**Chain wrench for filter canisters and pipe fittings**

**Who needs it, and why**
- Service mechanics and pipefitters turn canisters and fittings that sit among pipes and brackets.
- An ordinary chain wrench has to be unhooked and set again after every short swing.

**What it must do**
- Turn round work from 60 to 160 mm in diameter, in both directions, without slipping, even when the surface is oily.
- Reset for the next stroke without leaving the work.
- Give at least 45 N·m on a 90 mm canister from a 250 N pull of the hand.
- Let the handle stand anywhere up to 80° out of the chain's plane, to either side. It stays there when the tool is picked up by its grip.
- Leave at least 20 mm for gloved fingers beside the largest canister.
- Open with one thumb at no more than 15 N, however the loose end of the chain hangs.

**Limits**
- Mass: at most 1.1 kg.
- Fits a drawer 320 mm long, with the chain gathered beside it.
- Used with oily hands and kept in damp vans. Care is a wipe and a drop of oil.

**Business**
- 20,000 a year, sold under several labels.
- Factory cost of 20 euros or less, for a shop price near 60 euros.

**Who makes it**
- A hand-tool works. Assembly is by hand, with small bench presses.
- It has no dipping line and cannot make chain.

## Design

**What the hand does to the chain**

The torque sets the scale. 45 N·m from 250 N needs a lever of 180 mm, and I take about 200 mm from the hand to the jaw pivot. If the head pivots on a toothed jaw and the chain pulls on the head close to that pivot, the hand's force also tightens the loop. With the chain on the back wall of the head, its centreline runs about 17 mm from the pivot. At the end of the head's rock it lies against the jaw's hub, 6 mm in radius, so the lever falls to 6 + 4.1 = 10.1 mm. The chain then carries 250 × 201 / 10.1 = 5.0 kN, and everything in its path has to bear that.

A longer handle would ease the hand. But one of 250 mm makes the tool about 350 mm long with the jaw straight out, so it would fit the drawer only with the jaw folded, and it puts the chain near 7 kN. I stop at 176 mm from the swivel pin, which lies 45 mm behind the jaw pin.

**Resetting without unhooking**

The simplest lock is a fixed horn that catches a chain pin. With 30° of free swing it means twelve re-hookings a turn, which is the complaint in the brief. So the chain runs through the head past a sprung pawl. On the back stroke the head rocks the other way and the loop slackens and slides round the work, while the pawl keeps its setting. Turned over, the tool drives the other way.

A loop set by clicks is up to one pitch too long, and the rocking head must take that up. The layout gives about 17 mm of take-up on a 160 mm canister and more on smaller ones. This decides the chain:

- 08B single strand is strong enough, but its pitch is 12.7 mm. I need the pitch, 3.6 mm given back as the pawl seats, and about 3.2 mm for play, stretch and a yielding can. That is 19.5 mm, too much.
- 08B duplex has the same pitch and adds about 0.3 kg, which breaks the mass limit.
- 06B single strand breaks at about 8.9 kN, only 1.8 times the load.
- 06B duplex has a pitch of 9.525 mm and breaks at 16.9 kN, 3.4 times the load. It needs 16.3 mm.

I take 06B-2. Going from 160 to 60 mm draws π × 100 = 314 mm through the head. 54 pitches, 514 mm, allow about 324 mm. The even count puts an outer link at the jaw and inner links at the tail.

**Holding 5 kN with a pawl that a thumb can lift**

Behind the head the back wall runs on as a lip, leaning 24° toward the handle. The pawl is a strut from its 5 mm pin to a pair of rollers, 22.0 mm away, and meets the chain at 53.5°. Tension draws the rollers into its two noses and wedges the chain against the lip, so load closes the lock. The strut carries 5.0 / cos 53.5° = 8.4 kN and the lip 5.0 × tan 53.5° = 6.8 kN.

The pawl pin has about 27 mm² in its two shear planes, hence 310 MPa. The lip is 8.8 mm thick and 21.4 mm wide at its root, and the load has a lever of 10.6 mm there: 72 N·m on 276 mm³ is 260 MPa. The corner behind it has a radius of only 1.2 mm, and I estimate a local peak near 900 MPa against a yield of about 1,200.

Each nose has a round seat only 0.6 mm deep, because a deeper one would hook its roller when the pawl is lifted. Fingers beside the noses, ending 9.3 mm from the lip, hold back the 8.2 mm deep plates so that the chain comes away from the lifted pawl. Studs stop the lift at 23°.

The tail can hang back over pawl and jaw. A thumb lug between the cheeks, 12 mm from the pawl pin, would then ask up to 27 N by my estimate. So a 6 mm arm carries the lug out over one cheek, where it reaches 24 mm from the pin and stands 2.8 mm to the side of the tail's links. The pull ring is wider and can catch on the lug by 1.3 mm.

**A handle that folds but does not flop**

The swivel pin lies square to the chain pins. Parallel to them, the working pull would simply fold the joint. The fork's slot is 10.2 mm wide on a 10 mm tang, and the pin has 0.17 mm of play in the tang, so under a hard pull the tang bears on the fork before the pin binds. The slot's floor stops the swing at 94° each way.

A ball detent would hold only at set angles, and a clamp screw needs the other hand. I use friction: four disc springs in two nested pairs, set against each other in a recess of the tang. At half travel they press with 910 N. With a friction of 0.12, slip at the inner rims and on the tang's far face gives 910 × 0.12 × (3.1 + 6) mm = 1.0 N·m. I estimate that head and chain need up to 0.65 N·m. Single discs would halve the force and fall short.

The bar is cranked by 29 mm in the plane of the loop, which leaves 27 mm between the grip's straight part and the plane of the head's front face.

**Making 20,000 a year for 20 euros each**

Head, jaw and pawl are investment cast in 42CrMo4, hardened and satin chromed. A forged head would need its passage milled and its studs and fingers fitted as extra pieces; the casting includes them. Only holes, the recess and the jaw's narrow slits are cut. The handle is a plain long shape under bending, so it is drop forged flat, parted at half thickness with 10° of draft, then slotted and drilled.

Without a dipping line, the soft PVC grip is moulded over the plated bar, 1.5 mm thick. Two 3 mm mould pins hold the bar steady. The crank keeps the grip from sliding off.

Chain, disc springs and coiled spring pins are bought. Coiled pins grip plain drilled holes, which saves reaming and retaining rings. The jaw ends in lugs shaped like a pair of inner links, so the chain joins it with one riveted pin and no special connector.

**Order of assembly**

The jaw goes between the cheeks and its pin is driven in. The spring goes into the pawl's slot with its long leg caught behind the jaw pin; pushing the pawl home winds it, and the pawl pin follows. The disc springs are laid in the tang on a short slave pin. The fork, grip already moulded on, rides over them on its 1 mm bevel, and the swivel pin drives the slave pin out. Last, the chain is threaded through, the anchor pin riveted, and the pull ring closed into the last bushes.

**Check against the brief**

- 60 to 160 mm without slipping: missed. The loop closes on both. At 160 mm only about 0.7 mm of take-up is left after a just-missed click, and the lip's give may use it, so that has to be worked out and the lip thickened to suit. An oily 60 mm can needs a friction of about 0.12 to 0.17 unless the teeth bite. Oily steel gives only about 0.1, and a loop that slips can throw a hand against the pipes. Before release the jaw's teeth, still rounded to 1 mm in the model, need sharper tips; how sharp has to be found on oily cans, and they will mark the paint more.
- Both directions: met, by turning the tool over. Reset on the work, by the sliding loop: not shown. The sharpened teeth may catch on the way back, so their rear flanks have to be tried too.
- 45 N·m: met if the loop holds; 250 N × 0.2 m = 50 N·m with the handle in the chain's plane. Swung out by 80° it gives 250 N × (45 + 156 × cos 80°) mm = 18 N·m; whether that will do is a question for the buyer.
- Handle 80° each way: met, 94°. Staying there: to be tested; a weak set of discs may give only 0.7 N·m, and if that slips, the recess must be made shallower.
- Finger room of 20 mm: met, 27 mm along the grip's straight part.
- Thumb force of 15 N: to be tested. The spring alone asks 2.3 to 3.5 N. With the tail hanging back over pawl and jaw I estimate at most 27 × 12 / 24 = 13.5 N. The pull ring must first shrink from 30.6 mm to less than 28 mm in width. Then the force, and whether the tail and its ring stay clear of the lug, have to be tried.
- Mass: met, 927 g of 1,100.
- Drawer of 320 mm: met, 277 mm with the jaw straight out.
- Oil and damp: to be tested. The large steel pieces are chromed, but chain and pins depend on their oil.
- Several labels: not in the model yet. The grip's mould needs a changeable insert for the mark.
- 20 euros: not costed; castings, chain and assembly must be priced. Bought chain and pins, and castings that need little cutting, serve it.
- Maker's limits: met for dipping and chain making, as there is none. The force to press in the swivel pin, 0.03 mm oversize in both cheeks, must be worked out for a small bench press. Filling the thin grip is close to the moulding machine's limit and needs a trial.
- Strength: not shown. The jaw and its pin still need a sum; the lip's rear corner and the roller seats are the places to load-test first.

design.py (build123d, millimetres) builds the pieces and their assembly, and ends with product, the parts list, where each made piece names the folder of its shop programs.

FILE: design.py
"""Ratcheting duplex chain wrench for filters of 60 to 160 mm, with a cranked swivel handle."""
from itertools import accumulate
from math import acos, asin, atan2, cos, degrees, hypot, radians, sin, tan

from build123d import *


# Chain, ISO 606 06B-2
PITCH, ROLLER_D, ROLLER_W, INNER_W, STRANDS, PIN_D, PLATE_DEPTH = 9.525, 6.35, 5.4, 5.72, 10.24, 3.28, 8.2
INNER_T, OUTER_T, MIDDLE_T, BUSH_D, BUSH_BORE = 1.3, 1, 1.6, 4.7, 3.36
CHAIN_W, RIVET_D, RIVET_H, RIVET_R = 20.8, 3.8, 0.8, 0.4
FOLD, ANCHOR_FOLD = 120, 105  # how far a link turns on its neighbour, and the first one on the jaw
LIE = [-18, -34, -38, -51, -74, -79, -104, -154, -185, -160, -127, -146, -164, -195, -203, -218, -234, -247,
       -278, -279, -274, -273, -268, -271, -261, -251, -245, -246, -322, -326, -339, -352, -340, -347, -354, -333,
       -309, -316, -310, -357, -376, -361, -389, -399, -394, -383, -381, -381, -494, -377, -424, -388, -328, -319]

SEATED_PIN = 28
LEAVING = [(0, 0), (1, 2.5)]
RIDING = [(2.7, 6), (5, 11.5), (7, 15), (9.5, 17), (12.2, 17)]

# Head, about the jaw pin
HEAD_H, HEAD_CORNER, HEAD_EDGE = 45, 2, 1.2
FRONT, BACK, HEEL_X, CHEEK_X, NOSE_X = -7, 3, -31.5, -18, 8.5
APEX, APEX_R, PAWL_AT = (-0.5, 18.5), 4.5, Vector(-2, 11.5)
SWIVEL_AT, SWIVEL_D, TANG_R = Vector(-45, (FRONT + BACK) / 2), 6, 9.5
GAP, GAP_CORNER, WALL_X = 24.5, 1.5, -21.5  # passage for ISO 606 06B-2, which is 23.8 over its pins at most
FLARE, FLARE_R = 2, 3  # eases the chain round the wall's front edge on large filters
KNEE, KNEE_R, LIP_WAY, LIP_TOP, LIP_W, LIP_R = Vector(-23, 5), 12, 114, 16.5, 21.4, 4  # the wall runs on as a lip that backs the chain
JAW_PIN_D, PAWL_PIN_D = 6, 5  # ISO 8748 spring pins and their holes
PLAY, PIVOT_PLAY = 0.2, 0.5  # of the tang on its pin; of jaw and pawl on spring pins that are 6.4 and 5.35 at most when free
BOSS_D, BOSS_L = 9.5, GAP - 0.6  # bosses centre jaw and pawl between the cheeks

# Jaw, about its pin, with x toward the anchor pin
JAW_L, JAW_W, JAW_T, JAW_EDGE, JAW_LIE = 50, 22, 8.5, 0.6, -42
ARC_AT, ARM_ROOT, LOBE_AT, LOBE_R = Vector(29, -76.5), [(0, 0), (0, -7.2)], Vector(0.5, -8), 3
TEETH, FLANKS, TOOTH_H, TOOTH_R, ROOT_R = [(17, -8), (33.5, -5.5)], (50, 145), 7, 1, 1
LUGS_W, ANCHOR_HOLE, SLIT_W = 18.4, 3.5, 1.8  # the lugs stand in for a pair of 06B-2 inner links
STEP_X, HUB_SLIT_X, LUG_SLIT_X = 43, 9, 41.5
HUB_R, ROCK = 6, (-63.5, 100)  # the head's rock takes up 17 mm of chain on the largest filter, and more on smaller ones

# Pawl, about its pin: a strut with a nose in the middle of each strand of the 06B-2 chain
PAWL_R, PAWL_CORNER, NOSE_W, NOSE_H = 4.2, 0.6, 3.8, 7.6
PAWL_W, PAWL_SLOT = STRANDS + NOSE_W, STRANDS - NOSE_W
SEAT_UP, SEAT_R, SEAT_DEPTH = 10.5, 3.25, 0.6  # the seat lies so far up the lip, and is too shallow to hook a roller when lifted
SEAT_AT = KNEE + Vector(SEAT_UP, -PLATE_DEPTH / 2).rotate(Axis.Z, LIP_WAY)
STRUT = SEAT_AT - PAWL_AT
NOSE_L = STRUT.length - SEAT_R + SEAT_DEPTH
LEAD, LEAD_L = 0.7, 2  # bevels on both sides steer each nose in between the chain's inner plates
STUB_L, THUMB_R, THUMB_WAY, BRIDGE, BRIDGE_WAY = 12, 2.5, 80, 4.3, 70
THUMB_L, THUMB_W, ARM_AT, ARM_R = 24, 8.5, 10, 3  # an arm on the stub holds the thumb lug over one cheek, beside the tail and the jaw
EAR_L, EAR_R, EAR_WAY, STUD_R, STUD_L = 6, 1.2, 238, 1.5, 6
GUIDE_UP, GUIDE_GAP, GUIDE_R, GUIDE_T = 6.5, 9.3, 1, 3  # a finger on each stud strips the chain's plates off the lifted pawl
GUIDE_AT = KNEE + Vector(GUIDE_UP, -GUIDE_GAP - GUIDE_R).rotate(Axis.Z, LIP_WAY)
PAWL_LIFT = 23  # its ears meet studs on the cheeks once the rollers can pass, so it gives back 1.5 to 3.6 mm of chain
PAWL_DROP = -11  # with no chain under it, the pawl sinks until its ear lies on the jaw's hub

# Pawl spring, wound PRELOAD degrees tighter when fitted: 2.3 N at the thumb lug, and 3.5 N when lifted
SPRING_D, COIL_R, COIL_PITCH, COILS, PRELOAD = 0.9, 3.4, 1, 4, 45
JOG, JOG_AT, JOG_R, JOG_L, LONG_LEG, SHORT_LEG, LEG_TILT = 50, 2.2, 1.8, 1.5, 12, 4.2, 9
LEG_WAY = degrees(atan2(PAWL_AT.Y, PAWL_AT.X) + asin((COIL_R + (JAW_PIN_D + SPRING_D) / 2) / PAWL_AT.length))
COIL_ANGLE = 360 * COILS + LEG_WAY - (BRIDGE_WAY - 90 + LEG_TILT)

# Handle, about the swivel pin
HANDLE_L, HANDLE_T, BAR_W, DRAFT, CORNER_R, HANDLE_EDGE, DROOP = 176, 14, 11, 10, 3, 1.5, 4
FORK_W, FORK_TIP, FORK_BACK, NECK_X, NECK_R, SLOT_X = 26, 8, -13.5, -24.5, 15, -10
CRANK, CRANK_X, CRANK_ANGLE, CRANK_R = 29, -50, 45, 25
GRIP_X, GRIP_T, GRIP_CROWN, GRIP_EDGE = -38.5, 1.5, 12, 3
STEADY_D, STEADY_L, GATE_X = 3, 3, -100  # two pins hold the bar in the grip's mould, in its end and from below at the gate
TANG_GAP, FORK_LEAD = 0.2, 1  # the fork's bevel rides over the disc springs
SLOT_W = BACK - FRONT + TANG_GAP
SWING = 180 - degrees(asin(TANG_R / hypot(SLOT_X, HANDLE_T / 2)) + atan2(HANDLE_T / 2, -SLOT_X))  # the slot's floor meets the tang
PRESS, PIN_CHAMFER = 0.03, 0.3  # the swivel pin is tight in both cheeks of the fork

# Two nested pairs of DIN 2093 A 12.5 disc springs, drawn free and squeezed by half their travel, hold the swivel with 910 N
DISC_D, DISC_BORE, DISC_T, DISC_H, SQUEEZE, RECESS_D = 12.5, 6.2, 0.7, 1, 0.3, 12.7
STACK_H = 2 * (DISC_H + DISC_T)
DISCS = [(0, 0), (DISC_T, 0), (STACK_H - DISC_T, 180), (STACK_H, 180)]  # each disc's height and turn: the rims face outward
RECESS_Y = FRONT - TANG_GAP + STACK_H - SQUEEZE  # it holds all four by their rims, and is deeper than they are when flat

# Pull ring, about the last bush; it stands 6 higher than the passage
RING_D, RING_R, RING_L, RING_BEND, RING_LIE = 1.6, 14.5, 7, 2.4, 93
RING_END = RING_R - 0.2  # closed after fitting, its ends butt between the bushes, so that it can't be squeezed


def polar(length, angle):
    return length * Vector(cos(radians(angle)), sin(radians(angle)))


def heading(vector):
    return degrees(atan2(vector.Y, vector.X))


def sharp(part):
    """The edges at which two faces meet at an angle."""
    normals = lambda e: [f.normal_at(e @ 0.5) for f in part.faces() if e in f.edges()]
    return part.edges().filter_by(lambda e: len(n := normals(e)) == 2 and n[0].get_angle(n[1]) > 5)


def rims(part):
    """The edges round the top and the bottom face."""
    levels = part.faces().filter_by(Plane.XY).group_by(Axis.Z)
    return (levels[0] + levels[-1]).edges()


def horn(radius, tip, tip_radius):
    """A round hub, drawn out along its tangents to a smaller round."""
    spread = degrees(acos((radius - tip_radius) / tip.length))
    left, right = heading(tip) + spread, heading(tip) - spread
    with BuildSketch() as shape:
        Circle(radius)
        with Locations(tip):
            Circle(tip_radius)
        Polygon(polar(radius, right), tip + polar(tip_radius, right), tip + polar(tip_radius, left), polar(radius, left), align=None)
    return shape.sketch


def bent_wire(path, diameter):
    with BuildPart() as wire:
        with BuildSketch(Plane(path @ 0, z_dir=path % 0)):
            Circle(diameter / 2)
        sweep(path=path, clean=False)
    return wire.part


def passage():
    """The chain's way between the cheeks: in over a flare, and along the wall and the lip."""
    top, throat = KNEE + polar(LIP_TOP, LIP_WAY), Vector(WALL_X, FRONT + FLARE)
    mouth = throat - Vector(2 * FLARE, 2 * FLARE)
    with BuildPart() as room:
        with BuildSketch() as plan:
            Polygon(mouth, (HEAD_H, mouth.Y), (HEAD_H, top.Y), top, KNEE, throat, align=None)
            for corner, radius in ((KNEE, KNEE_R), (throat, FLARE_R)):
                fillet(plan.vertices().sort_by_distance(corner)[0], radius)
        extrude(amount=GAP / 2, both=True)
        fillet(rims(room.part).filter_by(lambda e: e.center().X < WALL_X), GAP_CORNER)
    return room.part


def head_lip():
    root = BACK - HEAD_CORNER
    with BuildPart() as lip:
        with BuildSketch(Plane.YZ.offset(HEEL_X)) as face:
            with Locations((root, 0)):
                Rectangle(LIP_TOP - root, LIP_W, align=(Align.MIN, Align.CENTER))
            fillet(face.vertices().group_by(Axis.X)[-1], LIP_R)
        extrude(amount=WALL_X - HEEL_X)
        add(passage(), mode=Mode.SUBTRACT)
        fillet(sharp(lip.part).filter_by(lambda e: e.center().Y > BACK), HEAD_EDGE)
    return lip.part


def stud_place():
    """Against the flank of the lifted pawl's ear."""
    way = EAR_WAY - PAWL_LIFT
    return PAWL_AT + polar(EAR_L, way) + polar(EAR_R + STUD_R, way - degrees(acos((PAWL_R - EAR_R) / EAR_L)))


def head_casting():
    with BuildPart() as casting:
        with BuildSketch(Plane.XZ.offset(-FRONT)) as side:
            with Locations((HEEL_X, 0)):
                Rectangle(HEAD_H, HEAD_H, align=(Align.MIN, Align.CENTER))
                Rectangle(HEEL_X - SWIVEL_AT.X, 2 * TANG_R, align=(Align.MAX, Align.CENTER))
            with Locations((SWIVEL_AT.X, 0)):
                Circle(TANG_R)
            fillet(side.vertices().filter_by_position(Axis.X, HEEL_X, HEEL_X), HEAD_CORNER)
        extrude(amount=-HEAD_H)
        with BuildSketch() as plan:
            left = SWIVEL_AT.X - 2 * TANG_R
            Polygon((left, FRONT), (NOSE_X, FRONT), (NOSE_X, BACK), APEX, (CHEEK_X, BACK), (left, BACK), align=None)
            fillet(plan.vertices().sort_by(Axis.Y)[-1], APEX_R)
            fillet([v for v in plan.vertices() if v.X in (CHEEK_X, NOSE_X)], HEAD_CORNER)
        extrude(amount=HEAD_H, both=True, mode=Mode.INTERSECT)
        add(passage(), mode=Mode.SUBTRACT)
        fillet(sharp(casting.part), HEAD_EDGE)
        add(head_lip())
        fillet(casting.edges().filter_by(Axis.Z).sort_by_distance((HEEL_X, BACK))[0], HEAD_EDGE)
        with Locations([stud_place() + Vector(0, 0, side * (GAP / 2 - HEAD_EDGE)) for side in (1, -1)]):
            Cylinder(STUD_R, STUD_L)
        with BuildSketch(Plane.XY.offset(GAP / 2 - HEAD_EDGE - STUD_L / 2)), Locations(stud_place()):
            add(horn(STUD_R, GUIDE_AT - stud_place(), GUIDE_R))
        mirror(extrude(amount=GUIDE_T), about=Plane.XY)
    return casting.part


def make_head():
    with BuildPart() as head:
        add(head_casting())
        Hole(JAW_PIN_D / 2)
        with Locations(PAWL_AT):
            Hole(PAWL_PIN_D / 2)
        with Locations(Location(SWIVEL_AT, (90, 0, 0))):
            Hole((SWIVEL_D + PLAY) / 2)
        with BuildSketch(Plane.XZ.offset(-RECESS_Y)), Locations((SWIVEL_AT.X, 0)):
            Circle(RECESS_D / 2)
        extrude(amount=RECESS_Y - FRONT, mode=Mode.SUBTRACT)
    return head.part


def jaw_casting():
    reach = Vector(JAW_L, 0) - ARC_AT
    with BuildPart() as casting:
        with BuildSketch() as plan:
            with BuildLine():
                end = CenterArc((JAW_L, 0), JAW_T / 2, heading(reach), -180)
                for side, root in enumerate(ARM_ROOT):
                    TangentArc(end @ side, root, tangent=end % 1)
                Line(*ARM_ROOT)
            make_face()
            add(horn(HUB_R, LOBE_AT, LOBE_R))
            with Locations([Location(tip, heading(Vector(tip) - ARC_AT) - 90) for tip in TEETH]):
                Polygon((0, 0), *[polar(TOOTH_H / sin(radians(flank)), flank) for flank in FLANKS], align=None)
            fillet([plan.vertices().sort_by_distance(tip)[0] for tip in TEETH], TOOTH_R)
        extrude(amount=JAW_W / 2, both=True)
        fillet(sharp(casting.part).filter_by(Axis.Z), ROOT_R)
        with Locations([(STEP_X + JAW_L / 2, 0, side * (LUGS_W + JAW_W) / 2) for side in (1, -1)]):
            Box(JAW_L, JAW_L, JAW_W, mode=Mode.SUBTRACT)
        fillet(sharp(casting.part), JAW_EDGE)
        Cylinder(BOSS_D / 2, BOSS_L)
    return casting.part


def make_jaw():
    with BuildPart() as jaw:
        add(jaw_casting())
        with Locations((HUB_SLIT_X - JAW_L / 2, 0), (LUG_SLIT_X + JAW_L / 2, 0)):  # for the spring's leg and the middle plate
            Box(JAW_L, JAW_L, SLIT_W, mode=Mode.SUBTRACT)
        Hole((JAW_PIN_D + PIVOT_PLAY) / 2)
        with Locations((JAW_L, 0)):
            Hole(ANCHOR_HOLE / 2)
    return jaw.part


def pawl_slot():
    """Room between the noses for the spring and the chain's middle plates."""
    with BuildPart() as slot:
        with Locations(Location(polar(BRIDGE, BRIDGE_WAY), BRIDGE_WAY)):
            Box(JAW_L, 2 * JAW_L, PAWL_SLOT, align=(Align.MAX, Align.CENTER, Align.CENTER))
        fillet(slot.faces().sort_by(Axis((0, 0, 0), polar(1, BRIDGE_WAY)))[-1].edges(), PAWL_CORNER)
    return slot.part


def thumb_lug():
    """The lug, flush with the head's side, and its arm from the middle of the pawl."""
    out = (HEAD_H - THUMB_W) / 2
    with BuildPart() as lug:
        extrude(horn(PAWL_R, polar(THUMB_L - ARM_AT, 0), THUMB_R), THUMB_W / 2, both=True)
        fillet(rims(lug.part), PAWL_CORNER)
        Cylinder(ARM_R, out, align=(Align.CENTER, Align.CENTER, Align.MAX))
    return Location(polar(ARM_AT, THUMB_WAY) + Vector(0, 0, out), THUMB_WAY) * lug.part


def pawl_casting():
    """The loop's pull wedges a pair of rollers between the seats and the head's lip, so the pawl is pressed along its length onto its pin."""
    with BuildPart() as casting:
        with BuildSketch(Plane((0, 0, 0), STRUT, (0, 0, 1))) as plan:
            Polygon((0, -PAWL_R), (NOSE_L, -NOSE_H / 2), (NOSE_L, NOSE_H / 2), (0, PAWL_R), align=None)
            with Locations((STRUT.length, 0)):
                Circle(SEAT_R, mode=Mode.SUBTRACT)
            fillet(plan.vertices().group_by(Axis.X)[-1], PAWL_CORNER)
        with BuildSketch():
            add(horn(PAWL_R, polar(STUB_L, THUMB_WAY), THUMB_R))
        extrude(amount=PAWL_W / 2, both=True)
        fillet(sharp(casting.part).filter_by(Axis.Z), THUMB_R)
        extrude(horn(PAWL_R, polar(EAR_L, EAR_WAY), EAR_R), BOSS_L / 2, both=True)
        add(thumb_lug())
        add(pawl_slot(), mode=Mode.SUBTRACT)
        with BuildSketch(Plane.XZ.rotated((0, 0, heading(STRUT)))):
            with Locations([(NOSE_L, side * z / 2) for side in (1, -1) for z in (PAWL_W, PAWL_SLOT)]):
                Polygon((-LEAD_L, 0), (0, -LEAD), (0, LEAD), align=None)
        extrude(amount=NOSE_H, both=True, mode=Mode.SUBTRACT)
    return casting.part


def make_pawl():
    with BuildPart() as pawl:
        add(pawl_casting())
        Hole((PAWL_PIN_D + PIVOT_PLAY) / 2)
    return pawl.part


def spring_path():
    """From the leg that bears on the jaw pin, over a jog and round the pawl pin, to the leg under the pawl's stub."""
    rise = COIL_PITCH * COIL_ANGLE / 360
    coil = Location((0, 0, -JOG_L * tan(radians(JOG)) - SPRING_D / 4), LEG_WAY + 90) * Helix(COIL_PITCH, rise, COIL_R, lefthand=True)
    knee = coil @ 0 - coil % 0 * JOG_AT
    ankle = knee - polar(JOG_L, LEG_WAY) + Vector(0, 0, JOG_L * tan(radians(JOG)))
    leg = FilletPolyline(ankle - polar(LONG_LEG, LEG_WAY), ankle, knee, coil @ 0, radius=JOG_R)
    arcs = [coil.edge().trim(k / 10, (k + 1) / 10) for k in range(10)]
    return Wire([*leg.edges(), *arcs, Line(coil @ 1, coil @ 1 + coil % 1 * SHORT_LEG)])


def make_pawl_spring():
    return bent_wire(spring_path(), SPRING_D)


def make_pull_ring():
    with BuildLine(Plane.XZ) as path:
        FilletPolyline((0, RING_R - RING_END), (0, RING_R), (RING_L, RING_R), radius=RING_BEND)
        CenterArc((RING_L, 0), RING_R, 90, -180)
        FilletPolyline((RING_L, -RING_R), (0, -RING_R), (0, RING_END - RING_R), radius=RING_BEND)
    return bent_wire(path.wire(), RING_D)


def bar_line(skin):
    run = CRANK / tan(radians(CRANK_ANGLE))
    with BuildLine() as line:
        FilletPolyline((0, 0), (CRANK_X, 0), (CRANK_X - run, CRANK), (-HANDLE_L - skin, CRANK), radius=CRANK_R)
    return line.wire()


def bar_plan(skin):
    """The cranked bar at its parting line, grown by a skin."""
    with BuildSketch() as plan:
        trace(bar_line(skin).edges(), line_width=BAR_W + 2 * skin)
        fillet(plan.vertices().group_by(Axis.X)[0], CORNER_R + skin)
    return plan.sketch


def steady_pins(length):
    places = [Location((STEADY_L - HANDLE_L, CRANK), (0, -90, 0)), Location((GATE_X, CRANK, STEADY_L - HANDLE_T / 2), (180, 0, 0))]
    return [place * Solid.make_cylinder(STEADY_D / 2, length) for place in places]


def handle_forging():
    half = [(FORK_TIP, FORK_W / 2), (FORK_BACK, FORK_W / 2), (NECK_X, BAR_W / 2)]
    with BuildPart() as forging:
        with BuildSketch() as plan:
            add(bar_plan(0))
            Polygon(*half, *[(x, -y) for x, y in half[::-1]], align=None)
            fillet(plan.vertices().filter_by_position(Axis.X, FORK_BACK, FORK_TIP), CORNER_R)
            fillet(plan.vertices().filter_by_position(Axis.X, NECK_X, NECK_X), NECK_R)
        extrude(amount=HANDLE_T / 2, taper=DRAFT, both=True)
        fillet(rims(forging.part), HANDLE_EDGE)
    return forging.part


def make_handle():
    with BuildPart() as handle:
        add(handle_forging())
        with Locations((SLOT_X, 0)):
            Box(FORK_W, SLOT_W, HANDLE_T, align=(Align.MIN, Align.CENTER, Align.CENTER), mode=Mode.SUBTRACT)
        with BuildSketch(), Locations((FORK_TIP, -SLOT_W / 2)):
            RegularPolygon(FORK_LEAD, 4)
        extrude(amount=HANDLE_T, both=True, mode=Mode.SUBTRACT)
        with Locations(Plane.XZ):
            Hole(SWIVEL_D / 2)
        add(steady_pins(HANDLE_T), mode=Mode.SUBTRACT)
    return handle.part


def grip_form():
    with BuildPart() as form:
        extrude(bar_plan(GRIP_T), HANDLE_T / 2 + GRIP_T, taper=DRAFT, both=True)
        split(bisect_by=Plane.YZ.offset(GRIP_X), keep=Keep.BOTTOM)
        fillet(form.edges().filter_by_position(Axis.Z, 0, 0), GRIP_CROWN)
        fillet(rims(form.part).filter_by(lambda e: e.center().X < GRIP_X - 0.1), GRIP_EDGE)
    return form.part


def make_grip():
    with BuildPart() as grip:
        add(grip_form())
        add([handle_forging(), *steady_pins(HANDLE_T)], mode=Mode.SUBTRACT)
    return grip.part


def make_swivel_pin():
    with BuildPart() as pin:
        Cylinder((SWIVEL_D + PRESS) / 2, FORK_W)
        chamfer(rims(pin.part), PIN_CHAMFER)
    return pin.part


def make_disc_spring():
    with BuildPart() as disc:
        with BuildSketch(Plane.XZ):
            Polygon((DISC_D / 2, 0), (DISC_D / 2, DISC_T), (DISC_BORE / 2, DISC_H), (DISC_BORE / 2, DISC_H - DISC_T), align=None)
        revolve(axis=Axis.Z)
    return disc.part


def make_spring_pin(diameter):
    """ISO 8748, coiled and sold oversize for a drilled hole; drawn as driven in, with its turns as one wall"""
    with BuildPart() as pin:
        Cylinder(diameter / 2, HEAD_H)
        chamfer(rims(pin.part), PIN_CHAMFER)
        Hole(0.28 * diameter)
    return pin.part


def make_anchor_pin():
    """Riveted at both ends, like the pins of the 06B-2 chain."""
    with BuildPart() as pin:
        with Locations(Plane.XY.offset(CHAIN_W / 2), (-Plane.XY).offset(CHAIN_W / 2)):
            Cylinder(RIVET_D / 2, RIVET_H, align=(Align.CENTER, Align.CENTER, Align.MIN))
        Cylinder(PIN_D / 2, CHAIN_W)
        fillet(rims(pin.part), RIVET_R)
    return pin.part


def plate(thickness, z):
    with BuildPart() as piece:
        with BuildSketch(Plane.XY.offset(z)), Locations((PITCH / 2, 0)):
            SlotCenterToCenter(PITCH, PLATE_DEPTH)
        extrude(amount=thickness / 2, both=True)
    return piece.part


def make_outer_link(pinned=(0, PITCH)):
    # The pressed plates and pins of a link are drawn as one solid, and likewise plates, bushes and rollers
    with BuildPart() as link:
        add([plate(MIDDLE_T, 0), *(plate(OUTER_T, side * (CHAIN_W - OUTER_T) / 2) for side in (1, -1))])
        with Locations((0, 0), (PITCH, 0)):
            Hole(PIN_D / 2)
        with Locations([(x, 0) for x in pinned]):
            add(make_anchor_pin())
    return link.part


def make_inner_link():
    with BuildPart() as link:
        add([plate(INNER_T, side * (INNER_W + INNER_T) / 2) for side in (1, -1)])
        with Locations((0, 0), (PITCH, 0)):
            Cylinder(BUSH_D / 2, INNER_W)
            Cylinder(ROLLER_D / 2, ROLLER_W)
            Hole(BUSH_BORE / 2)
    return link.part


def pins_of(headings, rock=0):
    return list(accumulate((polar(PITCH, way) for way in headings), initial=polar(JAW_L, JAW_LIE + rock)))

def pose(state, rock, clicks=0, taut=1, seconds=0.07):
    drawn, lift = state
    straight, lip = 4, LIP_WAY - 360  # so many links run in line up to the seat
    n = SEATED_PIN - straight - clicks  # links in the loop
    loop = [JAW_LIE + rock + (lip - JAW_LIE - rock) * (k + 1) / (n + 1) for k in range(n)]
    ways = [old + taut * (new - old) for old, new in zip(LIE, loop + [lip] * len(LIE))]
    mouth = SEAT_AT + polar(drawn, lip) - sum((polar(PITCH, way) for way in ways[n:n + straight]), Vector())
    for _ in range(30):  # the loop ends at the head's mouth
        miss = mouth - pins_of(ways[:n], rock)[-1]
        ways[:n] = [way + degrees(miss.dot(polar(1, way + 90)) / (n * PITCH)) for way in ways[:n]]
    turns = [rock, *(new - old for old, new in zip(LIE, ways))]
    links = {f"link {k + 1}": round(turns[k + 1] - turns[k], 3) for k in range(len(LIE))}
    return {"move": {"rock": rock, "pawl": lift, **links}, "seconds": seconds, "steady": True}


if __name__ == "__main__":
    mid, up = Vector(0, 0, HEAD_H / 2), [0, 0, 1]
    pins = [mid + pin for pin in pins_of(LIE)]
    links = [Location(pin, way) for pin, way in zip(pins, LIE)]
    fork = Location(mid + SWIVEL_AT - Vector(0, TANG_GAP / 2), (0, -DROOP, 0))
    stack = Location(mid + Vector(SWIVEL_AT.X, RECESS_Y + SQUEEZE / 2), (90, 0, 0))
    outer, inner = make_outer_link(), make_inner_link()

    assembly = Compound(children=[
        Location(mid) * make_head(),  # Head-1
        Location(mid, JAW_LIE) * make_jaw(),  # Jaw-1
        Location(mid, -90) * make_spring_pin(JAW_PIN_D),  # Jaw pin-1
        Location(mid + PAWL_AT) * make_pawl(),  # Pawl-1
        Location(mid + PAWL_AT) * make_pawl_spring(),  # Pawl spring-1
        Location(mid + PAWL_AT, -90) * make_spring_pin(PAWL_PIN_D),  # Pawl pin-1
        fork * make_handle(),  # Handle-1
        fork * make_grip(),  # Grip-1
        fork * Rot(90, 0, 0) * make_swivel_pin(),  # Swivel pin-1
        *[stack * Location((0, 0, z), (turn, 0, 0)) * make_disc_spring() for z, turn in DISCS],  # Disc spring
        links[0] * make_anchor_pin(),  # Anchor pin-1
        links[0] * make_outer_link(pinned=[PITCH]),  # End link-1
        *[place * outer for place in links[2::2]],  # Outer link
        *[place * Pos(0, 0, side * STRANDS / 2) * inner for place in links[1::2] for side in (-1, 1)],  # Inner link
        Location(pins[-1], RING_LIE) * make_pull_ring(),  # Pull ring-1
    ])

    plated = {"material": "alloy steel 42CrMo4", "finish": "satin chrome"}
    chain = {"bought": "roller chain ISO 606 06B-2, 54 pitches, 16.9 kN", "material": "steel C45", "finish": "#6a6863 steel"}
    link_names = [f"link {k + 1}" for k in range(len(LIE))]
    link_copies = [["End link-1"]] + [[f"Inner link-{k}", f"Inner link-{k + 1}"] if k % 2 else [f"Outer link-{k // 2}"] for k in range(1, len(LIE))]
    link_bends = [new - old for old, new in zip([JAW_LIE] + LIE, LIE)]
    discs = [f"Disc spring-{k + 1}" for k in range(len(DISCS))]
    legs = [mid + PAWL_AT + spring_path() @ end for end in (0, 1)]
    pull, wedge = 5000, radians(heading(STRUT) - LIP_WAY)
    clicks, stroke = 3, range(10, 81, 10)
    chain_clear = {"link 8": FOLD - link_bends[7]}
    product = {
        "name": "Ratcheting duplex chain wrench",
        "yearly": 20000,
        "pieces": {
            "Head": {"folder": "head", **plated},
            "Jaw": {"folder": "jaw", **plated},
            "Pawl": {"folder": "pawl", **plated},
            "Handle": {"folder": "handle", **plated},
            "Grip": {"folder": "grip", "material": "PVC", "finish": "#e0231e plastic"},  # a soft, plasticised grade
            "Pawl spring": {"folder": "pawl_spring", "material": "spring steel", "finish": "steel", "flexible": True},
            "Pull ring": {"folder": "pull_ring", "material": "stainless spring steel 301", "finish": "stainless steel"},
            "Swivel pin": {"folder": "swivel_pin", "material": "alloy steel 42CrMo4", "finish": "blackened steel"},
            "Anchor pin": {"folder": "anchor_pin", "material": "case-hardening steel 16MnCr5", "finish": chain["finish"], "set": True},
            "Jaw pin": {"bought": "spring pin ISO 8748 6x45", "material": "spring steel", "finish": "blackened steel"},
            "Pawl pin": {"bought": "spring pin ISO 8748 5x45", "material": "spring steel", "finish": "blackened steel"},
            "Disc spring": {"bought": "disc spring DIN 2093 A 12.5x6.2x0.7", "material": "spring steel", "finish": "blackened steel",
                            "flexible": True},
            "End link": chain, "Outer link": chain, "Inner link": chain,
        },
        "bodies": {
            "jaw": ["Jaw-1"],
            "head": ["Head-1", "Jaw pin-1", "Pawl pin-1", "Pawl spring-1", *discs],
            "pawl": ["Pawl-1"],
            "handle": ["Handle-1", "Grip-1", "Swivel pin-1"],
            **dict(zip(link_names, [link_copies[0] + ["Anchor pin-1"]] + link_copies[1:])),
            "ring": ["Pull ring-1"],
        },
        "joins": [["Jaw pin-1", "Head-1", "press"], ["Pawl pin-1", "Head-1", "press"], ["Swivel pin-1", "Handle-1", "press"],
                  ["Grip-1", "Handle-1", "overmould"], ["Anchor pin-1", "End link-1", "stake"]],
        "joints": [
            {"name": "rock", "type": "hinge", "on": "jaw", "moves": "head", "at": mid, "axis": [0, 0, -1],
             "range": ROCK, "after": chain_clear, "holds_by": "hand"},
            {"name": "pawl", "type": "hinge", "on": "head", "moves": "pawl", "at": mid + PAWL_AT, "axis": [0, 0, -1],
             "range": [PAWL_DROP, PAWL_LIFT], "after": chain_clear},
            {"name": "swivel", "type": "hinge", "on": "head", "moves": "handle", "at": mid + SWIVEL_AT, "axis": [0, 1, 0],
             "range": [DROOP - SWING, DROOP + SWING], "holds_by": [discs[-1], "Handle-1"]},
            *[{"name": name, "type": "hinge", "on": before, "moves": name, "at": pin, "axis": up, "range": [-fold - bend, fold - bend], "limp": True}
              for before, name, pin, bend, fold in zip(["jaw", *link_names], link_names, pins, link_bends, [ANCHOR_FOLD] + [FOLD] * len(LIE))],
            {"name": "ring", "type": "hinge", "on": link_names[-1], "moves": "ring", "at": pins[-1], "axis": up, "slack": True},
        ],
        "stops": [{"joint": "pawl", "at": PAWL_DROP, "between": ["Pawl-1", "Jaw-1"]}, {"joint": "pawl", "at": PAWL_LIFT, "between": ["Pawl-1", "Head-1"]},
                  *[{"joint": "rock", "at": at, "between": ["Pawl-1", "Jaw-1"]} for at in ROCK],  # folded in, its lobe meets the pawl's ear
                  *[{"joint": "swivel", "at": DROOP + at, "between": ["Handle-1", "Head-1"]} for at in (-SWING, SWING)]],
        "springs": [{"copy": "Pawl spring-1", "from": ["head", legs[0]], "to": ["pawl", legs[1]]}],
        "order": [
            {"put": ["Head-1"]},
            {"put": ["Jaw-1"], "from": polar(1, JAW_LIE), "travel": 40},
            {"put": ["Jaw pin-1"], "from": up, "travel": 50},
            # The spring's long leg catches behind the jaw pin, and pushing the pawl home winds it
            {"group": "pawl", "steps": [{"put": ["Pawl-1"]}, {"put": ["Pawl spring-1"], "from": polar(-1, BRIDGE_WAY), "travel": 30}]},
            {"put": ["@pawl"], "path": [[2, 2, 0], [35, 0, 0]]},
            {"put": ["Pawl pin-1"], "from": up, "travel": 50},
            *[{"put": [disc], "from": [0, -1, 0], "travel": 10} for disc in discs],
            {"group": "handle", "steps": [{"put": ["Handle-1"]}, {"put": ["Grip-1"], "from": [-1, 0, 0], "travel": 150}]},
            {"put": ["@handle"], "from": [-1, 0, 0], "travel": 30},
            {"put": ["Swivel pin-1"], "from": [0, -1, 0], "travel": 35},
            *[{"put": copies, "in_place": "threaded"} for copies in link_copies],  # the chain is bought and threaded in one length
            {"put": ["Anchor pin-1"], "from": up, "travel": 30},
            {"put": ["Pull ring-1"], "in_place": "opened"},
        ],
        "show": [
            *[pose(LEAVING[0], stroke[0] * k / 6, taut=k / 6, seconds=0.12) for k in range(1, 7)],
            pose(LEAVING[1], stroke[0]),
            *[pose(state, stroke[0], k) for k in range(clicks) for state in RIDING],
            *[pose(state, stroke[0], clicks) for state in (RIDING[0], *LEAVING[::-1])],
            *[pose(LEAVING[0], rock, clicks, seconds=0.1) for rock in (*stroke[1:], *stroke[-2::-1], *stroke[1:])],
            {"move": {"swivel": DROOP + 90}, "seconds": 0.9},
            {"move": {"swivel": 0}, "seconds": 0.8},
        ],
        "stands": False,
        "spec": {
            "grams": 927,
            "loads": [  # 250 N at the grip put 3 kN into the chain, and 5 kN near the end of the head's rock; the pawl wedges it on the lip
                {"on": "Grip-1", "newtons": 250, "way": [0, 1, 0], "at": (fork * Pos(20 - HANDLE_L, CRANK)).position},
                {"on": "Pawl-1", "newtons": round(pull / cos(wedge), -2), "way": -STRUT.normalized(), "at": mid + SEAT_AT - STRUT.normalized() * SEAT_R},
                {"on": "Head-1", "newtons": round(pull * tan(wedge), -2), "way": polar(1, LIP_WAY + 90), "at": mid + KNEE + polar(SEAT_UP, LIP_WAY)},
                {"on": "Jaw-1", "newtons": pull, "way": polar(1, JAW_LIE - 20), "at": pins[0]},
            ],
        },
    }
